Fabricators of steel frames, seats and brackets weld the same seams all day in fume, heat and spatter, and find too few welders. They need a floor-mounted six-axis arc welding robot arm that carries a MIG/MAG torch, feeds its own wire and works two shifts. The controller, welding supply, gas and wire reel already stand beside the cell. Wire must run evenly in every pose. The arm must hold still when power fails, and must know its position when power returns. A torch that hits a fixture must give way, stop the arm and return to its place. We expect to sell 1,500 a year.

| Need | Target or limit |
|---|---|
| Payload at the tool face, torch included | 6 kg |
| Reach, swivel axis to wrist centre | 1,374 mm |
| Swivel range | at least ±150° |
| Speed: three main axes / wrist axes | at least 150°/s / 300°/s |
| Repeatability | ±0.1 mm |
| Welding | 350 A continuous, 1.2 mm wire, 15 m/min |
| Side force at the nozzle that frees the torch | 30 to 100 N |
| Mass with feeder and torch | at most 190 kg |
| Motor power, 200 V three-phase controller | at most 3.2 kW in all |
| Position kept without power | at least 3 years |
| Floor | four M16 anchors on a 250 mm square; foot within a 330 mm square, connectors may overhang behind |
| Tool face | four M5 on a 40 mm circle, 30 mm pilot recess, 4 mm pin at 19 mm radius |
| Surroundings | 0 to 45 °C, spatter and dust |
| Safety | ISO 10218-1; a runaway may not carry the main axes far past their ranges |
| Works cost, without controller | at most 9,500 euros |

The designer's answer:

**What the reach asks of the joints**

The worst static pose is the arm stretched level. I estimate the masses and their levers from the shoulder as: arm 18 kg at 0.25 m, elbow with feeder 23 at 0.58, harness 2 at 0.5, forearm and wrist 9 at 1.0, bend body 3 at 1.28, payload 6 at 1.43. That sums to 40.3 kg m, or about 395 N m. The elbow carries about 115 N m. An error of 0.1 mm at full reach is 15 seconds of arc at the swivel, so the large joints need reducers with next to no backlash.

**Dividing the reach**

The shoulder sits 160 mm ahead of the swivel axis and 380 mm up. The upper arm is 561 mm long, and the forearm runs 640 mm forward, 130 mm above the elbow axis. Stretched, this gives 160 + 561 + √(640² + 130²) = 1,374 mm. An even 560 mm would fall 1 mm short.

A parallel link could keep the elbow's motor and reducer down at the shoulder. They weigh 7.8 kg, so it would save 7.8 × 9.81 × 0.56 = 43 N m. It would also add bearings and restrict how far the elbow folds. I put the drive on the elbow axis.

**Cables through the swivel**

With a motor on the swivel axis, the harness would have to wrap round the outside through the whole swing. Instead the 750 W motor stands beside the axis. A 24-tooth pinion drives a 96-tooth gear on a hollow 32.5:1 cycloidal reducer, 130:1 in all. The harness rises through a 40 mm tube with an acetal guide, and a loose coil below it winds and unwinds.

**Torque, axis by axis**

Rated torque is ratio × efficiency × motor torque, or the reducer's limit if that is lower.

- Swivel: 0.8 × 130 × 750 / 314 = 248 N m, 744 peak. Gravity asks nothing here.
- Shoulder: 1,200 W through 140:1. The reducer limits it to 410 N m, 1,020 peak, against 395 needed. That leaves 4%.
- Elbow: 600 W through 120:1, limited to 165 N m, 410 peak, against 115.
- Roll: 100 W through a belt and 81:1, 15 N m.
- Bend: 100 W through 75:1, 16 N m.
- Twist: 100 W through 50:1, limited to 6 N m.

Roll sets the payload's lever. With 3 kg of bend body at 70 mm, 15 N m carries 6 kg centred about 85 mm beyond the flange. The six axis motors total 2.85 kW, and the wire feeder adds 0.07.

**A slim wrist at a fair price**

The bend and twist motors could sit behind the elbow and drive through nested shafts. That moves only 1.3 kg, and the shafts would fill the hollow forearm. I put both in the wrist housing, where bought belts drive the bend reducer and a shaft through its hollow. Two bought mitre gears turn the twist reducer. The cost aim decides this: belts and mitre gears are catalogue parts, where nested shafts would have to be made. All three wrist motors are the same model. In exchange, twist is coupled to bend, and the controller must correct for it.

The wrist hangs on an aluminium roll shaft in two 6010 bearings with centres 220 mm apart.

**Iron below, aluminium above**

Base and turret are cast iron; their mass costs no joint torque above the swivel. Upper arm, elbow, forearm, wrist and bend body are A356, since iron would weigh 2.7 times as much. The upper arm is a box with walls of 7 mm and more. Near the shoulder it is about 133 by 56 mm, with a section modulus near 89,000 mm³, so 1,020 N m gives about 11 MPa, and a stop's 30 kN at 126 mm about 42. Hardened to T6, A356 bears about 60 in fatigue and yields near 165. Stiffness governs, not strength; the arm's sag is still to be worked out.

All these are sand cast. At 1,500 a year and this cost aim, patterns and cores are cheaper to start than steel dies, and they allow closed hollow shapes. They ask for 1.2° of draft and 3 mm of stock on machined faces. Most shafts and pins are turned, and flat covers and harness brackets are laser cut. The belt, wrist and swivel motor covers are moulded in flame-retardant PC-ABS. Sharp edges on either would cut hands. So the sheets are brushed before they are bent, until their edges are rounded to 0.3 mm, and the rims of the moulded covers are rounded or bevelled by at least 0.5 mm.

**Stops that bend before castings do**

The swivel has a steel tongue that meets a lug on the base. I estimate that it bends 13 mm at about 15 kN and takes 190 J. Shoulder and elbow have rubber buffers on hollow mild-steel pins. Stops lie just past the controlled ranges, and bent ones are renewed. Every axis motor has a spring-applied brake. The shoulder's must hold at least 395 / 140 = 2.8 N m; its torque isn't specified yet.

**Wire and current**

A feeder on the floor would push wire through loops that change shape with every move. I mount it on the elbow, which leaves one short arch to the torch. The wire runs at 19.6 mm radius on the 40 mm roll; at 2.5 turns a second that is 18 m/min. An 80 N spring, through levers of 88 and 37 mm, presses the wire with 190 N. A phenolic plate and hub insulate the feeder's live pieces from the arm.

The welding line up the arm is 120 mm² of copper, 2.9 A/mm² at 350 A. The torch cable has 55 mm² of braid, 6.4 A/mm², round its gas tube.

**A torch that gives way and comes back**

A friction clamp would slip but lose its place. Here a 1,400 N spring holds three balls in V-grooves, which fix one position. The torch tips over a lever of 8 or 16 mm, by direction, and the nozzle is about 0.29 m away. It frees at roughly 39 to 77 N, and a switch stops the arm.

**Remembering position**

Each axis motor has a resolver. Two boards in the base count turns, drawing 0.1 mA each without power. Six 1.2 Ah cells last 7.2 Ah / 0.2 mA = 36,000 h.

**Building and servicing it**

1. Build the swivel reducer with its tube and seals on the bench, fit it to the turret, and set that on the base.
2. Add the swivel motor and stops. Hang the upper arm with both its reducers, then fit the shoulder motor, elbow and elbow motor.
3. Build the roll drive on the bench and fit it through its belt.
4. Build the wrist on the roll shaft, slide it into the forearm, lock the nut and bolt the forearm on.
5. Add feeder, holder and torch. Lay the harness, close the split conduits round it, and fit the covers.
6. Set zero with a gauge in the paired notches and holes.

The wrist harness unplugs inside the elbow. Changing the roll belt means taking the forearm off.

**Check against the brief**

The two changes asked for from here on, to the stops and to the loops outside the elbow, are not yet in the model that follows, and both hold up its release.

- Payload 6 kg: to be tested. On estimated masses the arm holds it at full stretch, with its centre on the flange's axis and up to 85 mm beyond the flange. The shoulder has only 4% in hand, so the links must be weighed.
- Reach: met, 1,374 mm.
- Swivel: met, ±170°.
- Speed: met by gearing and motor speed; with full load at full stretch, to be tested. Main axes 170, 190 and 190°/s; wrist 370, 375 and 600°/s. Twist uses the motor's full 5,000 rpm, so it loses about 1% while bend turns against it.
- Repeatability: to be tested. The swivel's spur gears have 0.16 mm of play, which is 0.16 / (72 × 32.5) × 1,374 = 0.09 mm at full reach. The reducers' lost motion comes on top; if together they exceed the limit, the spur gears need less play.
- Welding: wire speed met, 18 m/min. Continuous 350 A isn't shown: plain 50 mm² welding cable is rated for about 285 A without end, so the torch cable needs its maker's proof at 45 °C or a thicker braid, then a heat test.
- Even wire feed: to be tested in every pose. Roll and twist wind the arch round the wrist, so the turns it allows must be worked out.
- Torch release: to be tested. The spring alone gives 39 to 77 N; the torch's weight and the cable's pull shift this with the pose. How exactly it returns is to be measured too.
- Mass: met, 161 kg of robot and about 7 of feeder and torch, 168 kg against 190.
- Motor power: met, 2.92 kW with the wire feeder.
- Position memory: to be tested. At 0.1 mA for each board the cells last about 4 years.
- Floor: met. The foot is 296 mm square with 18 mm holes on 250 mm.
- Tool face: met, four M5 on 40 mm, a 30 mm recess and a 4 mm pin at 19 mm.
- Surroundings: to be tested. The elbow has a fan with filtered vents. Servo motors are mostly rated at 40 °C, so the maker must give their torque at 45.
- Two shifts: not shown. The life of reducers, bearings, belts and cables must be worked out for a welding cycle.
- Safety: missed by the stops, which are too weak for a runaway. The new stops, brake holding and the ISO 10218-1 assessment are to be tested. Stretched out with full load, the arm has about 50 kg m² about the swivel, or ½ × 50 × 2.97² = 220 J at 170°/s, more than the tongue's 190 J. By the same sum at 190°/s, the shoulder brings ½ × 35.5 × 3.32² = 196 J to stops laid out for 152 J, and the elbow ½ × 7.8 × 3.32² = 43 J to stops for 29 J. A runaway can reach the motors' full 5,000 rpm, which through 130:1, 140:1 and 120:1 is 231, 214 and 250°/s, and brings 406, 248 and 74 J. The stops of all three axes must be made strong enough for that with the motors still pushing and their rotors' energy added, which these sums leave out, and the castings that hold or meet them stronger again, so that the stops still bend first.
- Cost: not costed; the parts must be priced against 9,500 euros before release. Sand castings, bought reducers and the common wrist motor serve it.

The weakest spot is outside the elbow. The conduit and welding line there flex to a radius of about 35 mm at the ends of travel, where about 85 is usual. Both are parts to inspect and renew. A worn welding line can arc or burn, so both need longer, wider loops that keep to about 85 mm; these have to be tried over the elbow's whole travel, and take more room beside the arm. The resolver boards' pin orders need checking against data sheets before ordering.

design.py (build123d, millimetres) builds the pieces and their assembly, and ends with product, the parts list, where each made piece names the folder of its shop programs. Its other words: bodies: what moves as one, the first standing still; joins: how the copies of a body hold; joints: a tree, each at 0 in the pose drawn; after: joints that move first; holds_by: the pair that keeps a setting, or hand, or load; couples: gears, screws, belts and cables; followers: pushed along until they touch; springs: their two ends; cables: drawn only; order: each copy with the way it comes from, and how far; show: about six seconds of the product at work; stands: false if it is held, hung or bolted down; mounted: what a wall, door or bench holds; comes_out: pulls right out; yearly: how many are made in a year; spec: the ratings, loads, sizes and flows of such a product; drives: what moves each axis; tools: tool points with their payload; unit: two parts of one bought reducer or screw; harnesses: wires and cables with their ends, holds and runs, cut to length. Part 1 of 6:

FILE: design.py
"""Six-axis arc welding robot, 6 kg payload, 1,374 mm reach, with wire feeder and MIG/MAG torch."""
import math
from bisect import bisect
from collections import defaultdict, namedtuple
from contextlib import contextmanager
from functools import cache
from itertools import accumulate

from build123d import *


X, Y, Z, ORIGIN = Vector(1, 0, 0), Vector(0, 1, 0), Vector(0, 0, 1), Vector(0, 0, 0)

# Axes; sizes run along the arm (x), across it (y) and up (z), and the arm points toward -y of the floor
FLOOR = Rot(0, 0, -90)
SHOULDER_OFFSET, SHOULDER_HEIGHT, UPPER_ARM, ELBOW_OFFSET, FOREARM, FLANGE_DROP = 160, 380, 561, 130, 640, 135
SWIVEL = 8
J2 = Vector(SHOULDER_OFFSET, 0, SHOULDER_HEIGHT)
J3 = J2 + Z * UPPER_ARM
J4 = J3 + Z * ELBOW_OFFSET
J5 = J4 + X * FOREARM

# Shop practice
DRAFT = 1.2  # of cast and moulded walls
STOCK = 3  # on cast faces that are machined
PLAY = 0.04  # of a pilot in its bore
GRIP = 0.02  # of a pressed shaft
FIT = 0.01  # of a ball bearing on its k5 shaft or in its N7 bore
SMALL_FIT = 0.004  # the same, k5 and M6, up to 10 mm of bore
PILOT = 0.01  # least play of the pilots that centre a strain wave gear: g5 in a finish-bored H6
FLAT = 0.5  # depth of the flat under a set screw
NOTCH = 6  # width of the notches and size of the holes that a gauge lines up at each axis' zero
SNUG = 0.95  # bore of a rubber sleeve to what it sits on
LEAD = 0.5  # lead-in chamfer
CONE = 30  # angle of a lead-in that an O-ring passes
POINT = 140  # of the drills
TAP_PAST = 2.5  # how far a tap runs out of a through hole
KEYWAY = 0.46  # depth in a hub for each mm of the key, DIN 6885
PITCH = {3: 0.5, 4: 0.7, 5: 0.8, 6: 1, 8: 1.25, 10: 1.5, 12: 1.75}
CLEAR = {3: 3.4, 4: 4.5, 5: 5.5, 6: 6.6, 8: 9, 10: 11, 12: 13.5}
CAP_HEAD = {3: (5.5, 2.5), 4: (7, 3), 5: (8.5, 4), 6: (10, 5), 8: (13, 6), 10: (16, 8), 12: (18, 10)}  # ISO 4762: head, key
BUTTON_HEAD = {3: (5.7, 2), 4: (7.6, 2.5), 5: (9.5, 3), 6: (10.5, 4)}  # ISO 7380
COUNTERBORE = {3: 6.5, 4: 8, 5: 10, 6: 11, 8: 15, 10: 18}

# Bolt circles: diameter, count, thread, angle of the first
Bolts = namedtuple("Bolts", "d count m start", defaults=[0])

# AC servo motors with brake and resolver
Servo = namedtuple("Servo", "watts square pilot bolts flange stator brake cap shaft_d shaft key grams")
J1_SERVO = Servo(750, 80, 70, Bolts(90, 4, 6, 45), 8, 88, 28, 24, 16, 35, 5, 3300)
J2_SERVO = Servo(1200, 110, 85, Bolts(130, 4, 8, 45), 12, 84, 28, 24, 19, 35, 6, 7000)
J3_SERVO = Servo(600, 80, 50, Bolts(90, 4, 6, 45), 8, 84, 30, 24, 16, 30, 5, 2900)
WRIST_SERVO = Servo(100, 40, 30, Bolts(46, 2, 4, 45), 8, 58, 22, 20, 8, 30, 0, 650)
RATED_RPM, MOST_RPM = 3000, 5000

# Cycloidal reducers; lengths run from the carrier's mounting face
Cycloid = namedtuple("Cycloid", "carrier case flange flange_from flange_to length bore carrier_bolts case_bolts ratio")
J1_GEAR = Cycloid(150, 166, 200, 36, 58, 68, 51, Bolts(120, 8, 10), Bolts(183, 12, 8, 15), 32.5)
J2_GEAR = Cycloid(140, 160, 190, 14, 34, 65, 26, Bolts(110, 8, 10, 22.5), Bolts(175, 12, 8, 15), 141)
J3_GEAR = Cycloid(105, 124, 145, 14, 32, 62, 22, Bolts(76, 8, 8, 22.5), Bolts(135, 12, 6, 15), 121)
J4_RATIO, J5_RATIO, J6_RATIO = 80 + 1, 50, 50  # the 80:1 set of J4 has its flexspline fixed and turns its circular spline

# Ball bearings: bore, outside, width, inner ring's outside
BEARING = {"6811": (55, 72, 9, 61), "6010": (50, 80, 16, 60), "6907": (35, 55, 10, 42), "6906": (30, 47, 9, 36),
           "6000": (10, 26, 8, 15.1), "6200": (10, 30, 9, 16), "688": (8, 16, 5, 10.6)}

# Base
FOOT, FOOT_CORNER, FOOT_HEIGHT, ANCHOR_PITCH, ANCHOR_HOLE = 296, 26, 24, 250, 18
DRUM_R, BASE_TOP, BASE_WALL = 135, 132, 12
BOX_REAR, BOX_WIDTH, BOX_TOP, BOX_WALL = -212, 194, 128, 9
DECK_UNDER, DECK_TOP, CELLAR = 62, 78, 212
BOARD_WALL = -139
BOTTOM_COVER, BOTTOM_RECESS, BOTTOM_BOLTS = 240, 5, Bolts(228, 6, 4, 30)
TUBE_D, TUBE_BORE, TUBE_FLANGE, TUBE_FOOT, TUBE_BOLTS = 48, 40, 80, 5, Bolts(67, 4, 5, 45)  # the tube is screwed to the reducer's carrier
DRAIN_D, DRAIN_SEAL, DRAIN_AT = 6, (11.25, 1.15), Vector(66, 0, 0).rotate(Axis.Z, 112.5)  # the grease of J1 leaves under the discs, between two screws
J1_OUTLET = Vector(DRAIN_AT.X, 128, (DECK_UNDER + DECK_TOP) / 2)
SWITCH_AT, PLUNGER_TOP = Vector(-122, -BOX_WIDTH / 2 + 2, 101), 152.5
SWITCH_SCREWS = [SWITCH_AT + X * x for x in (-10, 10)]
BOX_MIDDLE = Vector(BOX_REAR, 0, BOX_TOP / 2)
PLATE_SEAM, PLATE_BOLTS, COVER_BOLTS = 6, *([BOX_MIDDLE + Vector(0, y, z) for y in (-89.5, 89.5) for z in rows] for rows in ((-52, -4), (16, 52)))
BOARD_AT, BOARD_PITCH, BOARD_POST = Vector(BOARD_WALL, 0, 89), 54, 8
BRAKE_BOARD, RESOLVER_BOARD, BOARD_HOLE_PITCH = (52, 52), (52, 95), 43
SHEET, PACKING = 1.5, 1

# Turret
TURRET_UNDER, SKIRT_TOP, TURRET_FLOOR, TURRET_WALL = DECK_TOP + J1_GEAR.flange_to, 168, 197, 10
COLUMN = [(1, 190, 25), (110, 190, 25), (125, 372, 25), (1, 341, 25)]  # corner circles: x, z, radius
COLUMN_Y = (-61, 46)
HUMP, HUMP_HALF, HUMP_UNDER, HUMP_TOP = [(-146, 187, 48), (20, 187, 48)], 84, 156, 232
SHOULDER_R, SHOULDER_END, SHOULDER_SPIGOT, CUP_END = 87, 42, 168, 106
THROAT, THROAT_R, THROAT_WEB = Vector(227, 0, 216), 90, [(135, 228, 3), (185, 302, 3), (135, 302, 3)]  # blend of the column's front into the shoulder
J1_END_GAP = 0.15  # over the J1 reducer's end, so that it seats on its flange alone
J2_FACE, J2_MOTOR_FACE = -74, -40
MODULE, PINION_TEETH, CENTRE_TEETH, BACKLASH = 1.5, 24, 96, 0.08
CENTRE_GEAR_Z, J1_BEARING_Z, J1_SEAL_FACE, CENTRE_BOLTS = 156, 177, 194, Bolts(76, 6, 5)
J1_MOTOR = Vector(-MODULE * (PINION_TEETH + CENTRE_TEETH) / 2, 0, TURRET_FLOOR - STOCK)
HOOD, HOOD_HEIGHT, HOOD_AT = (112, 124), 132, Vector(-87, 0, HUMP_TOP)
HOOD_SCREWS = [(x, y) for x in (-36, 36) for y in (-69, 69)]
HATCH_AT, HATCH = Vector(40, COLUMN_Y[1] - 2, 279), (66, 60)
HATCH_SCREWS = [(x, y) for x in (-40, 40) for y in (-24, 24)]
TURRET_SIDE = COLUMN_Y[0] + 2
TURRET_GLAND = Vector(88, TURRET_SIDE, 222)
EAR_FACE, EAR_INSIDE, J2_SOCKET, J2_PIN, J2_BUFFER = -86, -38, 36, 26, (44, 26)
J2_STOPS = [J2 + Vector(126, EAR_FACE, 0).rotate(Axis.Y, angle) for angle in (110, 85)]  # the arm meets them 2 degrees past its range
J2_GAUGE, J3_GAUGE, J5_GAUGE = 104, 88, 48  # radii of the gauge pins
J1_INLET, J2_PORT = Vector(44, 124, 156), J2 + Vector(0, -57, 84)
EYEBOLTS = [Vector(8, y, 363) for y in (-32, 16)]
DOG_ANGLE, DOG_R, DOG_SHELF, DOG_GAP, DOG_HEIGHT = 40.5, 159, 158, 36, 8  # the switch opens 1 degree past the range of J1
STOPPER_AT, STOPPER_THICK, STOPPER_LUG = Vector(DRUM_R - 2, 0, 186), 12, (30, 16)  # it meets the lug of the base 2.5 degrees past the range
TONGUE, TONGUE_ROOT = 20, 172  # the stopper's tongue bends by 13 mm at 15 kN, which takes 190 J, too little for the 406 J of a runaway; it is then renewed
TERMINAL_AT, SKIRT_CLIP = Vector(HOOD_AT.X, -HUMP_HALF + 2, 213), Vector(0, 2 - DRUM_R, 156)
SUPPLY_CLIP = Vector(-168, -HUMP_HALF - 12, 195)  # for the cable of the welding supply
GLAND_BOLTS, GLAND_TILT, GLAND_LENGTH = Bolts(42, 2, 4), 40, 34
CONDUIT = 24.5

# Upper arm: height over the shoulder, rear, front, outer and inner side
ARM_PARTING, ARM_WALL, ARM_FACE = -124, 7, -152
ARM_ROWS = [(0, -84, 64, -140, -94), (50, -96, 50, -151, -93), (90, -109, 30, -154, -95), (130, -120, 13, -157, -101),  # the outer side runs out in the hubs' faces
            (170, -130, 8, -161, -109), (260, -138, 8, -166, -114), (370, -131, 8, -164, -113), (436, -120, 7, -158, -107),
            (480, -108, 13, -155, -103), (520, -88, 26, -151, -100), (560, -62, 40, -140, -98)]
J2_RING, J2_HUB, J2_RING_EDGE = 101, 87, -88
J3_RING, J3_HUB, J3_RING_EDGE = 78, 68, -88
HUB_CONE = {J2_GEAR: 1.2, J3_GEAR: 0.7}  # each bore opens wider than its reducer's O-ring
J3_FACE, J3_MOTOR_FACE = -74, -48
ARM_GLANDS = [(Vector(-72, -163, 150), Vector(0.8, 0, -0.6)), (Vector(-47, -163, 425), Vector(0, 0, 1))]  # seat, the way it leans
ARM_GLAND_BOLTS = Bolts(54, 2, 4, 90)
ARM_WINDOW_AT, ARM_WINDOW = Vector(-62, -109, 290), (70, 170)
ARM_WINDOW_SCREWS = [(x, y) for x in (-43, 43) for y in (-75, 0, 75)]
ARM_EARTH = Vector(-62, -153, 235)
ARM_CLIPS = [Vector(-131, ARM_PARTING, z) for z in (158, 396)]
J3_STOPS = [Z * UPPER_ARM + Vector(95, -84, 0).rotate(Axis.Y, angle) for angle in (118, 142)]  # the elbow meets them 2 degrees past its range
ARM_PLUGS = [Vector(0, ARM_FACE, 0), Vector(4, ARM_FACE, UPPER_ARM + 28), Vector(-38, ARM_FACE, UPPER_ARM + 30)]
ARM_LUGS, ARM_LUG = [Vector(0, ARM_FACE, z) for z in (-30, UPPER_ARM - 20)], 20  # gripped while the hubs are bored, then milled off
STOP_LENGTH, STOP_BAND, STOP_GRIP, STOP_D, STOP_NECK, J3_SOCKET = 44, 9, 20, 24, 16, 28
J3_GAUGE_AT, J3_GAUGE_POSE = 16, 60  # the elbow's hole, in degrees below its front, meets that of the arm at this angle of J3

# Elbow, from the J3 axis
ELBOW = [(0, 0, 80), (109, 14, 30), (127, 183, 12), (64, 175, 20), (-88, 101, 18)]
ELBOW_HALF, ELBOW_WALL, ELBOW_FRONT, ELBOW_RIM, ELBOW_BLEND = 66, 9, 136, 62, 10
ROLL = Z * ELBOW_OFFSET
RIB_FROM, RIB_TO, RIB_END = 54, 72, 47
ELBOW_GLAND = Vector(105, -77, 24)
ELBOW_PLUGS = [Vector(33, -ELBOW_HALF + 4, 114), Vector(90, -ELBOW_HALF + 4, 146)]
J3_INLET, INLET_RIB = Vector(-73, -61, 0), 20  # grease goes in round the input gear, and out at the plugs of the arm's hub
ELBOW_SCREWS = [(-75, -8), (0, -84), (129, -1), (124, 186), (70, 190), (-99, 99)]
BULGE_R, BULGE_END, DISH_END, LOBE = 70, 104, 80, (0, -14, 78)
FEEDER_SLOPE, FEEDER_SEAT = 26, Vector(55, 0, 190)
HOLDER_SCREWS = [(u, y) for u in (-140, -25) for y in (-42, -20)]
FEEDER_WAY = (-112, -32)
STAY_SEAT = Vector(112, 0, 193)

# J4 drive, along the forearm from the J3 axis
BELT_PITCH, BELT_WIDTH, BELT_BACK, PITCH_LINE = 3, 6, 1.3, 0.38  # HTD 3M
J4_TEETH, J4_BELT, J4_BELT_X = 44, 264, 82
J4_CENTRES = (J4_BELT - J4_TEETH * BELT_PITCH) / 2
J4_MOTOR = ROLL + Vector(68, 15, -math.sqrt(J4_CENTRES**2 - 15**2))
PLATE_SCREWS = [Vector(60, RIB_END, z) for z in (118, 150)]
FAN_AT, FAN_BOLTS = Vector(28, RIB_END + 3, 67), Bolts(32 * math.sqrt(2), 2, 3, 45)
HOUSING_D, HOUSING_FLANGE, HOUSING_BOLTS = 70, 100, Bolts(90, 6, 4)
FLEX_X, FLEX_BOLTS, WAVE_BOLTS = 144, Bolts(62, 12, 3, 15), Bolts(28, 4, 3)
SPLINE_X, SPLINE_BOLTS, SHAFT_BOLTS = 160, Bolts(54, 12, 3), Bolts(37, 8, 4, 22.5)
BIG_BEARING_X, SMALL_BEARING_X, INNER_TUBE = 102, 63, (18, 15, 42, 186)  # outside, bore, from, to
SHAFT_SEAL, SHAFT_SEAL_X, TUBE_LIP_SEAL, J4_PORT_X = (40, 52, 5), 130, (18, 24, 3), 141  # springless lip seals outside and inside the pulley shaft keep the grease from the belt

# Forearm, from the J3 axis
FOREARM_FLANGE, FOREARM_BOLTS, FOREARM_END = 124, Bolts(126, 4, 8, 45), 452
FOREARM_PIN = Vector(0, 56, ELBOW_FRONT)  # it keeps the zero of J4 when the forearm is refitted
J4_INLET, J4_OUTLET = Vector(0, -62.5, J4_PORT_X), Vector(0, -59.5, 168)  # grease goes into the flexspline's cup and leaves past the teeth
FOREARM_OUTLINE = [(57, 152), (52, 195), (46, 250), (44, 330), (44.5, 410)]  # radius, x
ROLL_REAR, ROLL_BEARINGS, WRIST_BOLTS = 182, (198, 418), Bolts(66, 6, 5)

# Wrist housing, from the wrist centre
WRIST_REAR, WRIST_R, TIP_R = FOREARM_END + 2 - FOREARM, 48, 50
BELT_FACE, CHEEK, MOTOR_RIM, COVER_FACE = -86, -45, 36, -120
WRIST_MOTOR_FACE, J5_SEAT, J5_FACE = -76, -72, -41
MOTOR_SEAT, MOTOR_ROOM, MOTOR_FLOOR = Vector(-128.8, WRIST_MOTOR_FACE, 0), (48, 85), (45, 83)  # the cored pocket clears the motors by 2 mm; its floor is milled
WRIST_MOTORS = [MOTOR_SEAT + Z * z for z in (20.5, -20.5)]
WRIST_MOTOR_FLATS = [X, -Z]
J5_BELT_Y, J6_BELT_Y, SMALL_TEETH, J5_TEETH, BELT_TAKE_UP = -93, -105, 24, 36, 1
J5_CASE, J5_CASE_BOLTS, J5_OUTPUT, J5_OUTPUT_BOLTS = 78, Bolts(67, 6, 4, 30), 54, Bolts(34, 6, 4)
BELT_COVER_SCREWS = [(-129, 44), (-129, -44), (-36, 44), (-36, -44), (45.5, 0)]
MOTOR_BOX = [(-160, -35, 14), (-112, -35, 14), (-112, 35, 14), (-160, 35, 14)]
WRIST_COVER_AT, WRIST_COVER_HEIGHT = -135, 26
MOTOR_COVER_SCREWS = [(WRIST_COVER_AT, z) for z in (46, -46)]

# Bend body and flange, from the wrist centre
BEND = [(-21, -84, 7), (21, -84, 7), (0, 0, 32)]
BEND_HALF, BEND_END, BEND_BOSS = 28, 88, 60
BEND_ROOM, BEND_FLOOR, BEND_CAP_BOLTS = 44, -30, Bolts(52, 4, 3, 45)
J6_PILOT, J6_BOLTS, J6_OUTPUT, J6_OUTPUT_BOLTS, J6_OUTPUT_END = 38, Bolts(60, 4, 4, 45), 38, Bolts(21, 6, 4, 30), 118
MITRE_TEETH, MITRE_BACK, MITRE_SCREW, J6_BEARING_Z = 20, 20, 16, 40  # module 1
FLANGE_D, TOOL_BOLTS, TOOL_PIN = 50, Bolts(40, 4, 5, 45), Vector(19, 0, 0)
TOOL_PILOT, TOOL_RECESS = 30, 3

# Torch and its holder
TORCH_TILT, TORCH_BEND, TORCH_BEND_R, TORCH_TO_ARC, TORCH_TO_KNEE, NECK = 9, 31, 64, 127.5, 166, (14, 8)
ARC = J5 - Z * 462
SPRING_AXIS, SPRING_BODY_TOP, SPRING_COVER_BOLTS = -41, 24, Bolts(52, 4, 4, 45)
BAR_LEAN, BAR_SEAT = 20, Vector(33, 0, -24)

# Wire feeder, along and above its seat
WIRE_HEIGHT, ROLL_AT, ROLL_D, PIVOT_AT, ROD_AT, HOLDER_SHEET = 72, -55, 40, (-92, 98), -4, 4
FEEDER_FACE, FEEDER_BACK, FEEDER_BOLTS = 8, 22, Bolts(56, 4, 5, 45)
WIRE, GROOVE_ANGLE, GROOVE_ROOT, GROOVE_DEPTH = 1.2, 40, 0.5, 1.5
FEEDER_FEET = [(u, 15) for u in (-112, -14)]
GUARD_SIDE, GUARD_TOP, GUARD_FROM, GUARD_TO = -79, 138, -222, -58
GUARD_SCREWS = [(u, GUARD_SIDE + 14) for u in (-200, -80)]
GUARD_CLIP, GUARD_CLIP_LEAN = Vector(-96, GUARD_SIDE, 26), -8  # the screw of the welding line's clip
VALVE_AT = Vector(-205, -14, HOLDER_SHEET)
STAY_D, STAY_BEND_R = 10, 30
STAY_PATH = [Vector(x, 0, z) for x, z in ((98, 201), (158, 201), (322, 361), (368, 385))]
ARCH_STRAP, ARCH_STRAP_LEAN = Vector(784, 0, 1353), 116  # a strap on the torch cable's arch
TORCH_CABLE, GAS_TUBE, BRAID, FERRULE = 17, (11, 8.6), 14, 17.4  # jacket; tube's outside and bore; braid and ferrule as crimped
SHANK, NIPPLE = 16, 33  # lengths of a cable end


# ---------------------------------------------------------------- places

def frame(at, way, across=None):
    """A plane at a point, facing that way."""
    way = Vector(way).normalized()
    if across is None:
        across = X if abs(way.X) < 1e-6 else Y if abs(way.Y) < 1e-6 else Z.cross(way)
    return Plane(origin=at, x_dir=across, z_dir=way)


def on(at, way, across=None):
    return frame(at, way, across).location


def polar(r, angle, z=0):
    return Vector(r * math.cos(math.radians(angle)), r * math.sin(math.radians(angle)), z)


def leaning(angle):
    """The direction that leans from upright toward the front."""
    return Z.rotate(Axis.Y, angle)


def spots(points, at=ORIGIN, way=Z, across=None):
    plane = frame(at, way, across)
    return [plane.from_local_coords(Vector(p)) for p in points]


def circle(bolts, at=ORIGIN, way=Z, across=None):
    return spots([polar(bolts.d / 2, bolts.start + 360 * k / bolts.count) for k in range(bolts.count)], at, way, across)


def sideways(y):
    """The plane of side views: its x is the robot's x, its y the robot's z."""
    return frame(Y * y, -Y)


# ---------------------------------------------------------------- outlines and plain bodies

def hull(circles, grow=0):
    """The face inside a band round circles (x, y, radius), taken anticlockwise."""
    rings = [(Vector(x, y), r + grow) for x, y, r in circles]
    pairs = list(zip(rings, rings[1:] + rings[:1]))
    out = [math.degrees(math.atan2((b - a).Y, (b - a).X) - math.acos((r - s) / (b - a).length)) for (a, r), (b, s) in pairs]
    edges = []
    for k, ((a, r), (b, s)) in enumerate(pairs):
        middle = out[k - 1] + (out[k] - out[k - 1]) % 360 / 2
        edges += [Edge.make_three_point_arc(*(a + polar(r, t) for t in (out[k - 1], middle, out[k]))),
                  Edge.make_line(a + polar(r, out[k]), b + polar(s, out[k]))]
    return Face(Wire(edges))


def oblong(w, h, r, x=0, y=0):
    """The corner circles of a rounded rectangle."""
    return [(x + i * (w / 2 - r), y + j * (h / 2 - r), r) for i, j in ((-1, -1), (1, -1), (1, 1), (-1, 1))]


def outline(points):
    """The face inside corners (x, y) or (x, y, radius)."""
    corners = []
    for before, p, after in zip(points[-1:] + points[:-1], points, points[1:] + points[:1]):
        here, r = Vector(p[:2]), p[2] if len(p) > 2 else 0
        u, v = (Vector(before[:2]) - here).normalized(), (Vector(after[:2]) - here).normalized()
        half = math.radians(u.get_angle(v)) / 2
        corners.append([here + u * (r / math.tan(half)), here + (u + v).normalized() * (r / math.sin(half) - r),
                        here + v * (r / math.tan(half))] if r else [here])
    edges = []
    for a, b in zip(corners, corners[1:] + corners[:1]):
        edges += [Edge.make_three_point_arc(*a)] if len(a) == 3 else []
        edges.append(Edge.make_line(a[-1], b[0]))
    return Face(Wire(edges))


def prism(face, plane, start, end):
    return Solid.extrude(plane.offset(start) * face, plane.z_dir * (end - start))


def slab(circles, plane, start, end, edge=(0, 0), grow=0, draft=DRAFT):
    """A cast body on a hull: widest at the plane, drafted to both ends, whose edges are rounded."""
    levels = [start, 0, end] if start < 0 < end else [start, end]
    wires = [plane.offset(h) * hull(circles, grow - abs(h) * math.tan(math.radians(draft))).outer_wire() for h in levels]
    solid = Solid.make_loft(wires, ruled=True)
    for h, r in zip((start, end), edge):
        if r:
            solid = solid.fillet(r, [e for e in solid.edges() if abs(plane.to_local_coords(e.center()).Z - h) < 1e-4])
    return solid


def chamfered(profile):
    """The corners (radius, z) of a turned profile given as (diameter, z) or (diameter, z, chamfer)."""
    points, out = [Vector(p[0] / 2, p[1]) for p in profile], []
    for k, p in enumerate(profile):
        sides = [points[k - 1], points[(k + 1) % len(points)]]
        out += [points[k] + (s - points[k]).normalized() * p[2] for s in sides] if len(p) > 2 else [points[k]]
    return [(p.X, p.Y) for p in out]


def turned(profile, plane=Plane.XY):
    return plane * Solid.revolve(Plane.XZ * outline(chamfered(profile)), 360, Axis.Z)


def spun(points, plane=Plane.XY):
    """A round body from corners (radius, z) or (radius, z, fillet)."""
    return plane * Solid.revolve(Plane.XZ * outline(points), 360, Axis.Z)


def ring(outside, bore, start, end, plane=Plane.XY):
    return turned([(bore, start), (outside, start), (outside, end), (bore, end)], plane)


def boss(d, plane, height, edge=2):
    """A drafted round boss that rises from the plane."""
    return spun([(0, 0), (d / 2 + height * math.tan(math.radians(DRAFT)), 0), (d / 2, height, edge), (0, height)], plane)


def block(x, y, z):
    return Solid.make_box(x[1] - x[0], y[1] - y[0], z[1] - z[0], Plane((x[0], y[0], z[0])))


def folded(path, thickness, plane, start, end):
    """Sheet bent at one thickness' radius; the path is its right-hand face."""
    points, right, left = [Vector(p) for p in path], [], []
    for k, p in enumerate(points):
        ways = [(b - a).normalized() for a, b in zip(points, points[1:])][max(k - 1, 0):k + 1]
        normal = Z.cross(ways[0] + ways[-1]).normalized()
        far, turn = p + normal * (thickness / normal.dot(Z.cross(ways[0]))), ways[0].cross(ways[-1]).Z
        radii = (0, 0) if len(ways) == 1 else (2 * thickness, thickness) if turn > 0 else (thickness, 2 * thickness)
        right.append((p.X, p.Y, radii[0]))
        left.append((far.X, far.Y, radii[1]))
    return prism(outline(right + left[::-1]), plane, start, end)


def involute(module, teeth, backlash=0):
    """The face of a 20 degree spur gear with a tooth on +x."""
    pitch, angle = module * teeth / 2, math.radians(20)
    base, root, tip = pitch * math.cos(angle), pitch - 1.25 * module, pitch + module

    def half(r):
        a = math.acos(min(base / r, 1))
        return math.degrees((math.pi * module / 2 - backlash) / (2 * pitch) + math.tan(angle) - angle - math.tan(a) + a)

    foot, step, edges = root + 0.3 * module, 360 / teeth, []
    flare = half(foot) + math.degrees(0.15 * module / root)
    for t in (k * step for k in range(teeth)):
        flank = [[polar(r, t + side * half(r)) for r in (foot, pitch, tip)] for side in (-1, 1)]
        edges += [Edge.make_line(polar(root, t - flare), flank[0][0]), Edge.make_three_point_arc(*flank[0]),
                  Edge.make_line(flank[0][2], flank[1][2]), Edge.make_three_point_arc(*flank[1][::-1]),
                  Edge.make_line(flank[1][0], polar(root, t + flare)), Edge.make_line(polar(root, t + flare), polar(root, t + step - flare))]
    return Face(Wire(edges))


# ---------------------------------------------------------------- flowing bodies

def cross_section(x, y0, y1, z0, z1, mid, fullness, slope):
    """The outline across X: y0 to y1 wide at height mid, z0 to z1 high; fullness (above, below) is 2 for an ellipse."""
    y, half, edges = (y0 + y1) / 2, (y1 - y0) / 2, []
    for high, power in zip((z1 - mid, z0 - mid), fullness):
        lean, turns = slope * abs(high), [k * math.pi / 400 for k in range(401)]
        rise = [abs(math.sin(t)) ** (2 / power) if 0 < k < 400 else 0 for k, t in enumerate(turns)]
        fine = [Vector(x, y + (half - lean * r) * math.copysign(abs(math.cos(t)) ** (2 / power), math.cos(t)), mid + high * r) for t, r in zip(turns, rise)]
        run = [0, *accumulate((b - a).length for a, b in zip(fine, fine[1:]))]
        marks = [(bisect(run, s := run[-1] * k / 16) - 1, s) for k in range(1, 16)]
        points = [fine[0], *(fine[i] + (fine[i + 1] - fine[i]) * ((s - run[i]) / (run[i + 1] - run[i])) for i, s in marks), fine[-1]]
        ways = [Vector(0, -lean, way * high).normalized() * min(run[-1] / 16, 1.5 * abs(high)) for way in (1, -1)]
        edges.append(Edge.make_spline(points, ways, parameters=list(range(17)), scale=False))
    return Wire(edges)


def even(rows, count=20):
    """Rows at even steps, on curves that pass through the given ones without overshoot."""
    steps = [b[0] - a[0] for a, b in zip(rows, rows[1:])]
    rates = [[(v - u) / h for u, v in zip(a, b)] for a, b, h in zip(rows, rows[1:], steps)]
    slopes = [rates[0], *([2 * p * q / (p + q) if p * q > 0 else 0 for p, q in zip(a, b)] for a, b in zip(rates, rates[1:])), rates[-1]]
    out = []
    for x in (rows[0][0] + i * sum(steps) / (count - 1) for i in range(count)):
        k = min(bisect([r[0] for r in rows], x) - 1, len(steps) - 1)
        t, h = (x - rows[k][0]) / steps[k], steps[k]
        out.append([(1 + 2 * t) * (1 - t) ** 2 * a + t * (1 - t) ** 2 * h * p + t * t * (3 - 2 * t) * b + t * t * (t - 1) * h * q
                    for a, b, p, q in zip(rows[k], rows[k + 1], slopes[k], slopes[k + 1])])
    return out


def flowing(rows, mid, fullness, plane):
    return Solid.make_loft([plane * cross_section(*r, mid, fullness, math.tan(math.radians(2 * DRAFT))) for r in even(rows)])


# ---------------------------------------------------------------- machined features

# at: the middle of the feature's mouth; way: the side from which the tool comes
Cut = namedtuple("Cut", "kind at way d depth size across pitch cone", defaults=[None, None, 0, 0])


def holes(points, way, d, depth):
    return [Cut("drill", p, way, d, depth) for p in points]


def reamed(points, way, d, depth):
    return [Cut("ream", p, way, d, depth) for p in points]


def tapped(points, way, m, depth, pitch=None):
    return [Cut("tap", p, way, m, depth, pitch=pitch or PITCH[m]) for p in points]


def sunk(points, way, m, head, depth):
    """Counterbored holes for cap screws."""
    return [Cut("sink", p, way, COUNTERBORE[m], head) for p in points] + holes([p - way * head for p in points], way, CLEAR[m], depth - head)


def bore(at, way, d, depth):
    return [Cut("bore", at, way, d, depth)]


def seat(at, way, d, depth, cone=0):
    """A bore to H7 with a lead-in, or with a cone of that width for an O-ring."""
    return [Cut("seat", at, way, d, depth, cone=cone)]


def bearing_seat(at, way, kind):
    d, outside, width, _ = BEARING[kind]
    return seat(at, way, outside - (FIT if d > 10 else SMALL_FIT), width)


def faced(points, way, d, height=STOCK + 1):
    """Round faces through the points, cleared to that height."""
    return [Cut("face", p + way * height, way, d, height) for p in points]


def flat(at, way, size, height=STOCK + 1, corner=10, across=None):
    """A rectangular face or pocket floor through the point."""
    return [Cut("flat", at + way * height, way, 2 * corner, height, size, across)]


def grease_port(at, way, depth, height=STOCK + 1):
    return [*faced([at], way, 16, height), *holes([at], way, 10 - PITCH[10], depth), *tapped([at], way, 10, 13)]


def spigot(at, way, d, length):
    return [Cut("spigot", at, way, d, length)]


def notch(at, way, length, height, across=None):
    """A slot for a zero gauge; across is the way of its width."""
    return flat(at, way, (NOTCH, length), height, 2.5, across)


def shaft_flat(d, z, length, angle=0):
    """The seat of a set screw."""
    return flat(polar(d / 2 - FLAT, angle, z), polar(1, angle), (length, d / 2 + 10), FLAT + 1, 2.5, Z)


def vee(at, way, along, length, depth):
    """A 90 degree groove that runs along from the point."""
    return [Cut("vee", at, way, 2 * depth, depth, (length, 0), along)]


def slit(at, way, out, depth, length, width=1):
    """A saw cut that lies across the way, with its root through the point."""
    return [Cut("slit", at, way, width, depth, (length, 0), out)]


def core_of(cut):
    """The drill for a tapped or reamed hole, and how much deeper it goes."""
    return (round(cut.d - cut.pitch, 2), 3 * cut.pitch) if cut.kind == "tap" else (round(2 * cut.d) / 2 - 0.25, 1) if cut.kind == "ream" else (cut.d, 0)


def point_length(d):
    return d / 2 / math.tan(math.radians(POINT / 2))


def lead_of(cut):
    """The width of a lead-in, and its angle to the axis."""
    return (cut.cone, CONE) if cut.cone else (LEAD, 45)


def removed(cut):
    """The metal that a feature takes away."""
    plane, d, deep = frame(cut.at, cut.way, cut.across), cut.d, -cut.depth
    if cut.kind == "flat":
        return prism(hull(oblong(*cut.size, d / 2)), plane, deep, 0)
    if cut.kind == "vee":
        section = outline([(-d / 2, 0), (0, deep), (d / 2, 0)])
        return turned([(0, 0), (d, 0), (0, deep)], plane) + prism(section, Plane(cut.at, plane.y_dir, plane.x_dir), 0, cut.size[0])
    if cut.kind == "slit":
        return plane * block((0, cut.depth + 1), (-cut.size[0] / 2, cut.size[0] / 2), (-d / 2, d / 2))
    if cut.kind == "spigot":
        return turned([(d - 2 * LEAD, 0), (d, -LEAD), (d, deep), (d + 40.5, deep), (d + 40.5, 0)], plane)
    if cut.kind == "seat":
        lead, angle = lead_of(cut)
        return turned([(0, 0), (d + 2 * lead, 0), (d, -round(lead / math.tan(math.radians(angle)), 3)), (d, deep), (0, deep)], plane)
    if cut.kind in ("bore", "face", "sink"):
        return ring(d, 0, deep, 0, plane)
    core, spare = core_of(cut)
    below = [(core, deep), (core, deep - spare)] if spare else []
    return turned([(0, 0), (d, 0), (d, deep), *below, (0, deep - spare - point_length(core))], plane)


def machine(cuts):
    """Takes the features out of the part in hand."""
    for cut in (c for c in cuts if c.kind == "flat"):
        add(removed(cut), mode=Mode.SUBTRACT)
    for kinds in (("face",), ("spigot", "bore"), ("seat", "sink"), ("drill", "ream", "tap"), ("vee", "slit")):
        if tools := [removed(c) for c in cuts if c.kind in kinds]:
            add(tools, mode=Mode.SUBTRACT)


def threads(cuts):
    return [{"male": False, "d": c.d, "pitch": c.pitch, "from": c.at, "to": c.at - c.way * c.depth} for c in cuts if c.kind == "tap"]


def turned_part(profile, cuts=()):
    with BuildPart() as part:
        with BuildSketch(Plane.XZ):
            Polygon(*chamfered(profile), align=None)
        revolve(axis=Axis.Z)
        machine(cuts)
    return part.part


def cast_part(outside, room, cuts):
    with BuildPart() as part:
        add(outside)
        if room:
            add(room, mode=Mode.SUBTRACT)
        machine(cuts)
    return part.part


def plate_part(face, thickness, points=(), d=0):
    with BuildPart() as part:
        with BuildSketch():
            add(face)
            if points:
                with Locations(*points):
                    Circle(d / 2, mode=Mode.SUBTRACT)
        extrude(amount=thickness)
    return part.part


def fused(*solids):
    with BuildPart() as part:
        for solid in solids:
            add(solid)
    return part.part


# ---------------------------------------------------------------- base

BOX = oblong(150, BOX_WIDTH + 5, 5, BOX_REAR - 4 + 75)
BOARD_PLATE_SCREWS = [BOARD_AT + Vector(0, y, z) for y in (-68, 68) for z in (-BOARD_HOLE_PITCH, 0)]
BASE_BRACKET = Vector(-78, -12, DECK_UNDER)
EARTH_SCREW = Vector(-76, 36, DECK_UNDER)
BRACKET_HOLES, BRACKET_TIE, BUNDLE_OFF = [(-8, -15), (8, -15)], 40, 13
SWITCH_WAY = Vector(-176, SWITCH_AT.Y, 66)
ANCHORS = [Vector(x, y, FOOT_HEIGHT - 2) for x in (-ANCHOR_PITCH / 2, ANCHOR_PITCH / 2) for y in (-ANCHOR_PITCH / 2, ANCHOR_PITCH / 2)]


@cache
def base_outside():
    floor = Plane.XY.offset(-STOCK)
    with BuildPart() as part:
        add(slab(oblong(FOOT, FOOT, FOOT_CORNER), floor, 0, FOOT_HEIGHT + STOCK, (0, 4)))
        add(spun([(0, 0), (DRUM_R + 9, 0), (DRUM_R + 8, FOOT_HEIGHT - 1), (DRUM_R + 2, FOOT_HEIGHT + 5, 10), (DRUM_R, BASE_TOP, 2), (0, BASE_TOP)]))
        add(slab(BOX, floor, 0, BOX_TOP + STOCK, (0, 2)))  # connector box
        lug, top = -DRUM_R - 3 - STOPPER_LUG[0] / 2, Plane.XY.offset(BOX_TOP - 2)
        add(slab(oblong(*STOPPER_LUG, 2, lug), top, 0, 21))  # lug for the J1 stopper, on a pad
        add(slab(oblong(46, 48, 5, lug + 2), top, 0, BASE_TOP - BOX_TOP + 1.5, (0, 2)))
    return part.part


@cache
def base_room():
    well, half = DRUM_R - BASE_WALL, BOX_WIDTH / 2 - BOX_WALL - 4
    with BuildPart() as part:
        add(spun([(0, -STOCK - 1), (CELLAR / 2, -STOCK - 1), (CELLAR / 2, DECK_UNDER - STOCK, 4), (0, DECK_UNDER - STOCK)]))
        add(ring(TUBE_FLANGE + 2 - 2 * STOCK, 0, DECK_UNDER - 5, DECK_TOP + 5))
        add(spun([(0, DECK_TOP + STOCK), (well - 1, DECK_TOP + STOCK, 6), (well + 1, BASE_TOP + 1), (0, BASE_TOP + 1)]))
        add(prism(hull(oblong(2 * half, BOX_TOP - 2 * BOX_WALL, 5)), frame(BOX_MIDDLE, X), -5, BOARD_WALL - BOX_REAR - 2))
        add(prism(hull(oblong(116, 44, 6)), frame(Vector(BOARD_WALL - 5, 0, 34), X), 0, 70))  # cable tunnel
    return part.part


BASE_CUTS = [
    *flat(Vector(-30, 0, 0), -Z, (400, FOOT + 30)),
    *bore(ORIGIN, -Z, BOTTOM_COVER + 2, BOTTOM_RECESS),
    *tapped(circle(BOTTOM_BOLTS, Z * BOTTOM_RECESS), -Z, 4, 9),
    *faced([Z * DECK_UNDER], -Z, CELLAR - 10),
    *bore(Z * DECK_UNDER, -Z, TUBE_FLANGE + 2, DECK_TOP - DECK_UNDER + 4),
    *holes(circle(J1_GEAR.carrier_bolts, Z * DECK_UNDER), -Z, CLEAR[10], DECK_TOP - DECK_UNDER + 4),
    *tapped([*spots(BRACKET_HOLES, BASE_BRACKET, -Z, -X), EARTH_SCREW], -Z, 4, 9),
    *seat(Z * (DECK_TOP + STOCK), Z, J1_GEAR.carrier, STOCK),
    *holes([DRAIN_AT + Z * DECK_TOP], Z, DRAIN_D, DECK_TOP - J1_OUTLET.Z),
    *grease_port(J1_OUTLET, Y, 68, 9),
    *faced(ANCHORS, Z, 36),
    *holes(ANCHORS, Z, ANCHOR_HOLE, FOOT_HEIGHT),
    *flat(BOX_MIDDLE, -X, (BOX_WIDTH + 30, BOX_TOP + 30), 5),
    *tapped(PLATE_BOLTS + COVER_BOLTS, -X, 4, 9),
    *flat(BOARD_AT - Z * BOARD_HOLE_PITCH / 2, -X, (166, 102), 3, 8),
    *tapped(BOARD_PLATE_SCREWS, -X, 4, 9),
    *flat(SWITCH_AT + Z * 4, -Y, (44, 60), 4, 5),
    *tapped(SWITCH_SCREWS, -Y, 4, 8),
    *faced([SWITCH_WAY], -Y, 22, 5),
    *tapped([SWITCH_WAY], -Y, 12, 15, 1.5),
    *notch(Vector(0, DRUM_R, BASE_TOP - 8), Z, 8, 9),
]


def make_base():
    return cast_part(base_outside(), base_room(), BASE_CUTS)


# ---------------------------------------------------------------- turret

SHOULDER = frame(J2, Y)
DOG_SCREWS = [polar(122, DOG_ANGLE, DOG_SHELF) + polar(s, DOG_ANGLE + 90) for s in (-7, 7)]
STOPPER_SCREWS = [STOPPER_AT + Y * y for y in (-22, 22)]
TURRET_BRACKET = Vector(32, COLUMN_Y[0] + TURRET_WALL + 1, 280)
EAR_BOSS = [(p.X, p.Z, 22) for p in J2_STOPS]
EAR = [*EAR_BOSS, (J2_STOPS[1].X + 10, J2.Z - 72, 18), (J2_STOPS[0].X + 8, J2.Z - 72, 18)]
J1_CASE_SCREWS = [p for p in circle(J1_GEAR.case_bolts) if (p - X * J1_MOTOR.X).length > 30]  # none under the pinion, where they would let grease out
CUP_WAYS = [Z.rotate(Axis.Y, a) for a in (-60, 60, 180)]
CUP_SCREW_Y = SHOULDER_END + 7


@cache
def turret_outside():
    under, near, far = TURRET_UNDER - STOCK, J2_FACE - 2 * STOCK, SHOULDER_END + 14 + STOCK
    with BuildPart() as part:
        skirt = spun([(0, under - 4), (DRUM_R, under - 4), (DRUM_R, SKIRT_TOP, 8), (92, TURRET_FLOOR + 3, 20), (0, TURRET_FLOOR + 6)])
        add(skirt & slab(oblong(3 * DRUM_R, 100, 5, 0, under + 48), sideways(0), -DRUM_R - 5, DRUM_R + 5))  # its underside has draft
        add(slab(COLUMN, sideways(0), -COLUMN_Y[1], -COLUMN_Y[0], (10, 10)))
        hump = slab(HUMP, sideways(0), -HUMP_HALF, HUMP_HALF, (8, 8), grow=0.6)
        add(hump & slab(oblong(4 * DRUM_R, 100, 5, 0, HUMP_UNDER + 50), sideways(0), -DRUM_R, DRUM_R))  # it passes over the switch
        add(spun([(0, near), (SHOULDER_R - 1, near), (SHOULDER_R + 0.5, 0), (SHOULDER_R - 1, far), (0, far)], SHOULDER))
        web = slab(THROAT_WEB, sideways(0), 8 - COLUMN_Y[1], -COLUMN_Y[0] - 10)
        add(web - spun([(0, -60), (THROAT_R + 1.5, -60), (THROAT_R, 0), (THROAT_R + 1.5, 60), (0, 60)], frame(THROAT, Y)))
        add(slab(EAR, sideways(EAR_INSIDE), 0, EAR_INSIDE - J2_FACE + STOCK))  # ear for the J2 stops
        add(slab(EAR_BOSS, sideways(EAR_INSIDE), 0, EAR_INSIDE - EAR_FACE + STOCK))
        add(boss(18, frame(SUPPLY_CLIP + Y * 16, -Y), 16 + STOCK))
        add(slab(oblong(30, 44, 5, SHOULDER_OFFSET, SHOULDER_HEIGHT + 84), sideways(0), -14, 30, (2, 2)))  # lug for the zero gauge
    return part.part


@cache
def turret_room():
    floor, inside = TURRET_FLOOR, SHOULDER_R - TURRET_WALL
    column = [(1, floor + 10, 10), (112, floor + 10, 10), (120, 340, 10), (-2, 322, 12)]
    with BuildPart() as part:
        add(slab(column, sideways(0), TURRET_WALL - COLUMN_Y[1], -COLUMN_Y[0] - TURRET_WALL - 1, (5, 5), draft=0))
        add(prism(hull(oblong(HOOD[0] - 8, HOOD[1] - 14, 10, HOOD_AT.X - 1)), Plane.XY, floor, HUMP_TOP + 5))
        add(prism(hull(oblong(70, 26, 6)), frame(Vector(-50, 0, floor + 14), X), 0, 55))  # cable way to the J1 motor
        add(spun([(0, J2_MOTOR_FACE + STOCK), (inside, J2_MOTOR_FACE + STOCK, 3), (inside, SHOULDER_END + 20), (0, SHOULDER_END + 20)], SHOULDER))
        add(prism(hull(oblong(*HATCH, 10)), frame(HATCH_AT, Y), -15, 5))
        add(turned([(0, TURRET_UNDER - 8), (144, TURRET_UNDER - 8), (144, J1_BEARING_Z - STOCK), (40, J1_BEARING_Z - STOCK), (40, floor + 9), (0, floor + 9)]))
    with BuildPart() as cored:
        add(part.part)
        add(spun([(0, floor - 2), (36, floor - 2), (30, floor + 5), (0, floor + 5)]) - ring(40, 0, floor - 5, floor + 9), mode=Mode.SUBTRACT)
        add(ring(2 * inside + 2, 0, J2_FACE, J2_MOTOR_FACE + STOCK, SHOULDER), mode=Mode.SUBTRACT)  # wall of the J2 reducer
        add(prism(hull(EAR_BOSS), sideways(EAR_INSIDE), 0, EAR_INSIDE - COLUMN_Y[0]), mode=Mode.SUBTRACT)  # floor of the stops' sockets
    return cored.part

TURRET_CUTS = [
    *faced([Z * TURRET_UNDER], -Z, 2 * DRUM_R + 2, 8),
    *seat(Z * TURRET_UNDER, -Z, J1_GEAR.case, J1_GEAR.length - J1_GEAR.flange_to + J1_END_GAP),
    *bore(Z * (DECK_TOP + J1_GEAR.length), -Z, 150, J1_BEARING_Z - DECK_TOP - J1_GEAR.length),
    *bearing_seat(Z * J1_BEARING_Z, -Z, "6811"),
    *bore(Z * (J1_BEARING_Z + 9), -Z, 66, J1_SEAL_FACE - J1_BEARING_Z - 9),
    *bore(Z * J1_SEAL_FACE, -Z, 47, 9),
    *tapped(spots(J1_CASE_SCREWS, Z * TURRET_UNDER), -Z, 8, 16),
    *flat(HOOD_AT, Z, (HOOD[0] + 8, 2 * HUMP_HALF + 24)),
    *flat(J1_MOTOR, Z, (88, 88), STOCK, 10),
    *seat(J1_MOTOR, Z, J1_SERVO.pilot, 4),
    *bore(J1_MOTOR - Z * 4, Z, 44, 39),
    *tapped(circle(J1_SERVO.bolts, J1_MOTOR), Z, 6, 11),
    *tapped(spots(HOOD_SCREWS, HOOD_AT), Z, 4, 9),
    *faced(EYEBOLTS, Z, 42, 12),
    *tapped(EYEBOLTS, Z, 12, 34),
    *flat(Vector(109, 57, DOG_SHELF + 20), Y, (82, 40), 60),  # shelf for the dogs
    *tapped(DOG_SCREWS, Z, 5, 10),
    *[c for z in (-19, 15) for c in flat(STOPPER_AT + Vector(11, 0, z), -Z, (22, 92), 34)],  # seat of the stopper
    *tapped(STOPPER_SCREWS, X, 10, 20),
    *notch(Vector(0, DRUM_R, TURRET_UNDER + 8), -Z, 8, 9),
    *notch(J2 + Vector(0, -8, J2_GAUGE - NOTCH / 2), Z, 56, 6),
    *faced([J2 + Y * (J2_FACE - STOCK)], -Y, 2 * SHOULDER_R + 2),
    *seat(J2 + Y * (J2_FACE - STOCK), -Y, J2_GEAR.carrier, STOCK),
    *faced(J2_STOPS, -Y, 56),
    *[c for at in J2_STOPS for c in seat(at, -Y, J2_PIN, J2_SOCKET) + tapped([at + Y * J2_SOCKET], -Y, 6, EAR_INSIDE - EAR_FACE - J2_SOCKET + 1.5 * TAP_PAST)],
    *grease_port(J1_INLET, Y, 68, 9),
    *grease_port(J2_PORT, Z, 66),
    *faced([TURRET_GLAND], -Y, 54),
    *bore(TURRET_GLAND, -Y, 30, 12),
    *tapped(circle(GLAND_BOLTS, TURRET_GLAND, -Y), -Y, 4, 11),
    *flat(TERMINAL_AT, -Y, (72, 34), 3, 5),
    *tapped([TERMINAL_AT + X * x for x in (-24, 24)], -Y, 5, 10),
    *flat(SKIRT_CLIP, -Y, (60, 50), 3, 5),
    *faced([SUPPLY_CLIP], -Y, 22),
    *tapped([SKIRT_CLIP, SUPPLY_CLIP], -Y, 5, 9),
    *faced([J2 + Y * (SHOULDER_END + 14)], Y, 2 * SHOULDER_R + 2),
    *spigot(J2 + Y * (SHOULDER_END + 14), Y, SHOULDER_SPIGOT, 14),
    *faced([J2 + Y * J2_MOTOR_FACE], Y, 149),
    *seat(J2 + Y * J2_MOTOR_FACE, Y, J2_SERVO.pilot, 4),
    *bore(J2 + Y * (J2_MOTOR_FACE - 4), Y, 40, J2_MOTOR_FACE - J2_FACE - 3),
    *sunk(circle(J2_GEAR.carrier_bolts, J2 + Y * J2_MOTOR_FACE, Y), Y, 10, 12, J2_MOTOR_FACE - J2_FACE + 1),
    *tapped(circle(J2_SERVO.bolts, J2 + Y * J2_MOTOR_FACE, Y), Y, 8, 15),
    *flat(HATCH_AT, Y, (HATCH[0] + 34, HATCH[1] + 14), 3),
    *tapped(spots(HATCH_SCREWS, HATCH_AT, Y), Y, 4, 11),
    *tapped(spots(BRACKET_HOLES, TURRET_BRACKET, Y, Z), Y, 4, 7),
    *[c for way in CUP_WAYS for c in tapped([J2 + Y * CUP_SCREW_Y + way * (SHOULDER_SPIGOT / 2)], way, 4, 9)],
]


def make_turret():
    return cast_part(turret_outside(), turret_room(), TURRET_CUTS)


# ---------------------------------------------------------------- upper arm

ARM_PLANE = Plane(origin=ORIGIN, x_dir=Z, z_dir=Y)
ARM_GAUGE = Z * UPPER_ARM + Vector(J3_GAUGE, ARM_PARTING + 9, 0).rotate(Axis.Y, J3_GAUGE_AT + J3_GAUGE_POSE)
ARM_HUBS = [(ORIGIN, J2_RING, J2_HUB, J2_RING_EDGE, J2_FACE, J2_GEAR), (Z * UPPER_ARM, J3_RING, J3_HUB, J3_RING_EDGE, J3_FACE, J3_GEAR)]


@cache
def upper_arm_outside():
    with BuildPart() as part:
        add(flowing(ARM_ROWS, ARM_PARTING, (5, 3.5), ARM_PLANE))
        for at, r, hub, edge, _, _ in ARM_HUBS:
            add(spun([(0, edge + STOCK), (r - 1, edge + STOCK), (r, ARM_PARTING), (r - 0.5, ARM_PARTING - 7, 4), (hub + 1, ARM_PARTING - 9, 2),
                      (hub, ARM_FACE + 6, 5), (hub - 12, ARM_FACE, 8), (0, ARM_FACE)], frame(at, Y)))
        add(boss(36, frame(ARM_PLUGS[1] + Y * 2, -Y), 5))
        add([slab(oblong(16, 44, 2), frame(at, -Y), 0, ARM_LUG) for at in ARM_LUGS])
        for at, _ in ARM_GLANDS:
            add(boss(68, frame(at + Y * 25, -Y), 25 + STOCK))
        for at in ARM_CLIPS:
            add(boss(16, frame(at + X * 10, -X), 10 + 2, 1))
        for at in J3_STOPS:
            add(boss(40, frame(at - Y * 36, Y), 36 + STOCK))
        add(slab([(ARM_GAUGE.X, ARM_GAUGE.Z, 8), (ARM_GAUGE.X - 16, ARM_GAUGE.Z, 9)], sideways(ARM_PARTING), -9, 9, (2, 2)))  # lug for the zero gauge
        add(slab(oblong(ARM_WINDOW[0] + 32, ARM_WINDOW[1] + 26, 14), frame(ARM_WINDOW_AT - Y * 11, Y), 0, 11 + 2))
    return part.part


@cache
def upper_arm_room():
    rows = [(z, x0 + ARM_WALL + 3, x1 - ARM_WALL - 3, y0 + ARM_WALL, min(y1 - ARM_WALL, -118)) for z, x0, x1, y0, y1 in even(ARM_ROWS, 29)[6:24]]
    with BuildPart() as part:
        add(flowing(rows, -128, (4, 3.2), ARM_PLANE))
        add([boss(68, frame(at - Y, Y), 17) for at, _ in ARM_GLANDS], mode=Mode.SUBTRACT)
        add(boss(16, frame(ARM_EARTH - Y * 10, Y), 10 + STOCK), mode=Mode.SUBTRACT)
        add(prism(hull(oblong(*ARM_WINDOW, 12)), frame(ARM_WINDOW_AT, Y), -20, 3))
        for at, _, _, edge, face, gear in ARM_HUBS:
            floor = face - gear.length - 3
            add(turned([(0, edge + 4), (gear.flange - 4, edge + 4), (gear.flange - 4, face - gear.flange_to + STOCK),
                        (gear.case - 2 * STOCK, face - gear.flange_to + STOCK), (gear.case - 2 * STOCK, floor, 3), (0, floor)], frame(at, Y)))
    return part.part


def hub_cuts(at, r, hub, edge, face, gear):
    shoulder = at + Y * (face - gear.flange_to)
    return [*faced([at + Y * edge], Y, 2 * r + 2),
            *bore(at + Y * edge, Y, gear.flange + 2, edge - shoulder.Y),
            *seat(shoulder, Y, gear.case, gear.length - gear.flange_to + 1, HUB_CONE[gear]),
            *tapped(circle(gear.case_bolts, shoulder, Y), Y, gear.case_bolts.m, 2 * gear.case_bolts.m + 2)]


UPPER_ARM_CUTS = [
    *hub_cuts(*ARM_HUBS[0]), *hub_cuts(*ARM_HUBS[1]),
    *flat(Vector(0, ARM_PARTING - 8, 1 - J2_RING - 10.5), Y, (50, 21), 44),  # takes off the gate
    *flat(ARM_WINDOW_AT, Y, (ARM_WINDOW[0] + 34, ARM_WINDOW[1] + 28), 3),
    *tapped(spots(ARM_WINDOW_SCREWS, ARM_WINDOW_AT, Y), Y, 4, 8),
    *faced([ARM_EARTH], Y, 18),
    *tapped([ARM_EARTH], Y, 4, 8),
    *faced(J3_STOPS, Y, 44),
    *[c for at in J3_STOPS for c in seat(at, Y, STOP_D, J3_SOCKET) + tapped([at - Y * J3_SOCKET], Y, 6, 12)],
    *faced([Vector(0, -99, J2_GAUGE)], Y, 12, 15),
    *flat(Vector(10, ARM_PARTING - 10, J2_GAUGE), -Y, (44, 24), 23, 11),  # scoop for the gauge pin's head
    *reamed([Vector(0, -99, J2_GAUGE)], Y, NOTCH, 36),
    *reamed([ARM_GAUGE], Y, NOTCH, 19),
    *[c for at, lean in ARM_GLANDS for c in (*faced([at], -Y, 70), *bore(at - lean * 7, -Y, 42, 28), *tapped(circle(ARM_GLAND_BOLTS, at, -Y, lean), -Y, 4, 9))],
    *[c for at in ARM_LUGS for c in flat(at, -Y, (28, 56), ARM_LUG + 1)],
    *tapped([p - Y * 3 for p in ARM_PLUGS], -Y, 10, 20),
    *faced(ARM_CLIPS, -X, 18),
    *tapped(ARM_CLIPS, -X, 5, 9),
]


def make_upper_arm():
    return cast_part(upper_arm_outside(), upper_arm_room(), UPPER_ARM_CUTS)


# ---------------------------------------------------------------- elbow

FEEDER = frame(FEEDER_SEAT, leaning(-FEEDER_SLOPE), leaning(90 - FEEDER_SLOPE))
STAY_SCREWS = [STAY_SEAT + Y * y for y in (-14, 14)]


@cache
def elbow_body_outside():
    rim = sideways(ELBOW_RIM + STOCK)
    with BuildPart() as part:
        add(slab(ELBOW, rim, 0, ELBOW_RIM + STOCK + ELBOW_HALF - 3, (0, ELBOW_BLEND), grow=2.2))
        add(slab([(0, 0, 72), (109, 14, 22), (124, 76, 6), (-62, 76, 6)], sideways(-50), 0, ELBOW_HALF - 50, (0, 2), draft=3))  # step in the side
        add(spun([(0, 0), (LOBE[2], 0), (LOBE[2] - 1, 40, 20), (LOBE[2] - 14, 66), (0, 66)], rim.shift_origin((0, rim.origin.Y, LOBE[1]))))
        add(boss(126, sideways(-55), -55 - J3_FACE + 2 * STOCK))
        add(boss(54, frame(ELBOW_GLAND + Y * 22, -Y), 22 + STOCK))  # it strikes the rear J3 stop
        add(slab([(84, -24, 10), (100, 10, 10)], sideways(ELBOW_GLAND.Y + 22), 0, 22 + STOCK, grow=0.5))  # rib that strikes the front stop
        add(slab(oblong(34, INLET_RIB, 4, J3_INLET.X + 17 - STOCK), sideways(-52), 0, -52 - J3_INLET.Y + INLET_RIB / 2 + 1, (0, 3)))  # rib of the grease inlet
    return part.part


@cache
def elbow_body_room():
    inside = [(x, z, r) if r > 15 else (x - 3, z - 3, r + 3) for x, z, r in ELBOW]
    back = ELBOW_WALL - ELBOW_HALF
    with BuildPart() as part:
        add(slab(inside, sideways(0), -ELBOW_RIM - 5, -back, (0, 4), grow=-ELBOW_WALL - 1, draft=0))
        add(boss(112, frame(Y * (back - 1), Y), J3_MOTOR_FACE + STOCK - back + 1), mode=Mode.SUBTRACT)
        add(prism(hull(oblong(RIB_TO - RIB_FROM + 2, 110, 5, (RIB_FROM + RIB_TO) / 2 + 1, 153)), sideways(0), -RIB_END - STOCK, 1 - back), mode=Mode.SUBTRACT)
        add(prism(hull(oblong(40, 140, 5, ELBOW_FRONT - 2, 135)), sideways(0), -ELBOW_RIM - 6, 1 - back), mode=Mode.SUBTRACT)  # front wall
        add(prism(hull(oblong(165, 30, 5, -78, -3)), Plane(FEEDER.origin, FEEDER.x_dir, -Y), 12, 1 - back), mode=Mode.SUBTRACT)  # pad under the feeder
        add([boss(22, frame(at, Y), 11) for at in ELBOW_PLUGS], mode=Mode.SUBTRACT)
        add(prism(hull(oblong(50, INLET_RIB, 4, J3_INLET.X + 10)), sideways(0), 47, 1 - back), mode=Mode.SUBTRACT)  # rib of the grease inlet
        add(boss(32, frame(ROLL + X * (RIB_FROM + 1), -X), RIB_FROM - INNER_TUBE[2] - 3), mode=Mode.SUBTRACT)  # seat of the inner tube
        add(ring(HOUSING_D - 2 * STOCK, 0, 105, ELBOW_FRONT + 6, frame(ROLL, X)))
    return part.part


ELBOW_BODY_CUTS = [
    *flat(Vector(36, J3_FACE - STOCK, 0), -Y, (210, 140)),
    *seat(Y * (J3_FACE - STOCK), -Y, J3_GEAR.carrier, STOCK),
    *bore(ELBOW_GLAND, -Y, 30, 25),
    *tapped(circle(GLAND_BOLTS, ELBOW_GLAND, -Y, Z), -Y, 4, 9),
    *reamed([Vector(J3_GAUGE, ELBOW_GLAND.Y, 0).rotate(Axis.Y, J3_GAUGE_AT)], -Y, NOTCH, 6),
    *grease_port(J3_INLET, -X, 58, 12),
    *faced(ELBOW_PLUGS, -Y, 18, 2),
    *tapped(ELBOW_PLUGS, -Y, 10, 15),
    *flat(Vector(16, ELBOW_RIM, 58), Y, (270, 300)),
    *tapped([Vector(x, ELBOW_RIM, z) for x, z in ELBOW_SCREWS], Y, 4, 10),
    *faced([Y * J3_MOTOR_FACE], Y, 113),
    *seat(Y * J3_MOTOR_FACE, Y, J3_SERVO.pilot, 4),
    *bore(Y * (J3_MOTOR_FACE - 4), Y, 34, J3_MOTOR_FACE - J3_FACE - 3),
    *sunk(circle(J3_GEAR.carrier_bolts, Y * J3_MOTOR_FACE, Y), Y, 8, 10, J3_MOTOR_FACE - J3_FACE + 1),
    *tapped(circle(J3_SERVO.bolts, Y * J3_MOTOR_FACE, Y), Y, 6, 14),
    *flat(Vector(64, RIB_END, 133), Y, (34, 76), corner=5),
    *tapped(PLATE_SCREWS, Y, 5, 11),
    *flat(Vector(ELBOW_FRONT, 0, 92), X, (160, 230), 7),
    *seat(ROLL + X * ELBOW_FRONT, X, HOUSING_D, 24),
    *faced([ROLL + X * RIB_TO], X, 58),
    *seat(ROLL + X * RIB_TO, X, BEARING["6906"][1], RIB_TO - SMALL_BEARING_X),
    *bore(ROLL + X * SMALL_BEARING_X, X, 41, 4),
    *reamed([ROLL + X * (SMALL_BEARING_X - 4)], X, INNER_TUBE[0], 15),
    *tapped(circle(HOUSING_BOLTS, ROLL + X * ELBOW_FRONT, X), X, 4, 10),
    *tapped(circle(FOREARM_BOLTS, ROLL + X * ELBOW_FRONT, X), X, 8, 16),
    *reamed(spots([FOREARM_PIN], ROLL, X), X, 4, 6),
    *flat(STAY_SEAT + X * 8, Z, (60, 50), 5, 5),
    *tapped(STAY_SCREWS, Z, 5, 11),
    *flat(FEEDER.from_local_coords((-78, 0, 0)), FEEDER.z_dir, (210, 160), 8, across=FEEDER.x_dir),
    *tapped([FEEDER.from_local_coords(p) for p in HOLDER_SCREWS], FEEDER.z_dir, 6, 14),
    *holes([FEEDER.from_local_coords(FEEDER_WAY)], FEEDER.z_dir, 16, 22),
    *holes([FEEDER.from_local_coords(p) for p in FEEDER_FEET], FEEDER.z_dir, 12, 4),
]


def make_elbow_body():
    return cast_part(elbow_body_outside(), elbow_body_room(), ELBOW_BODY_CUTS)
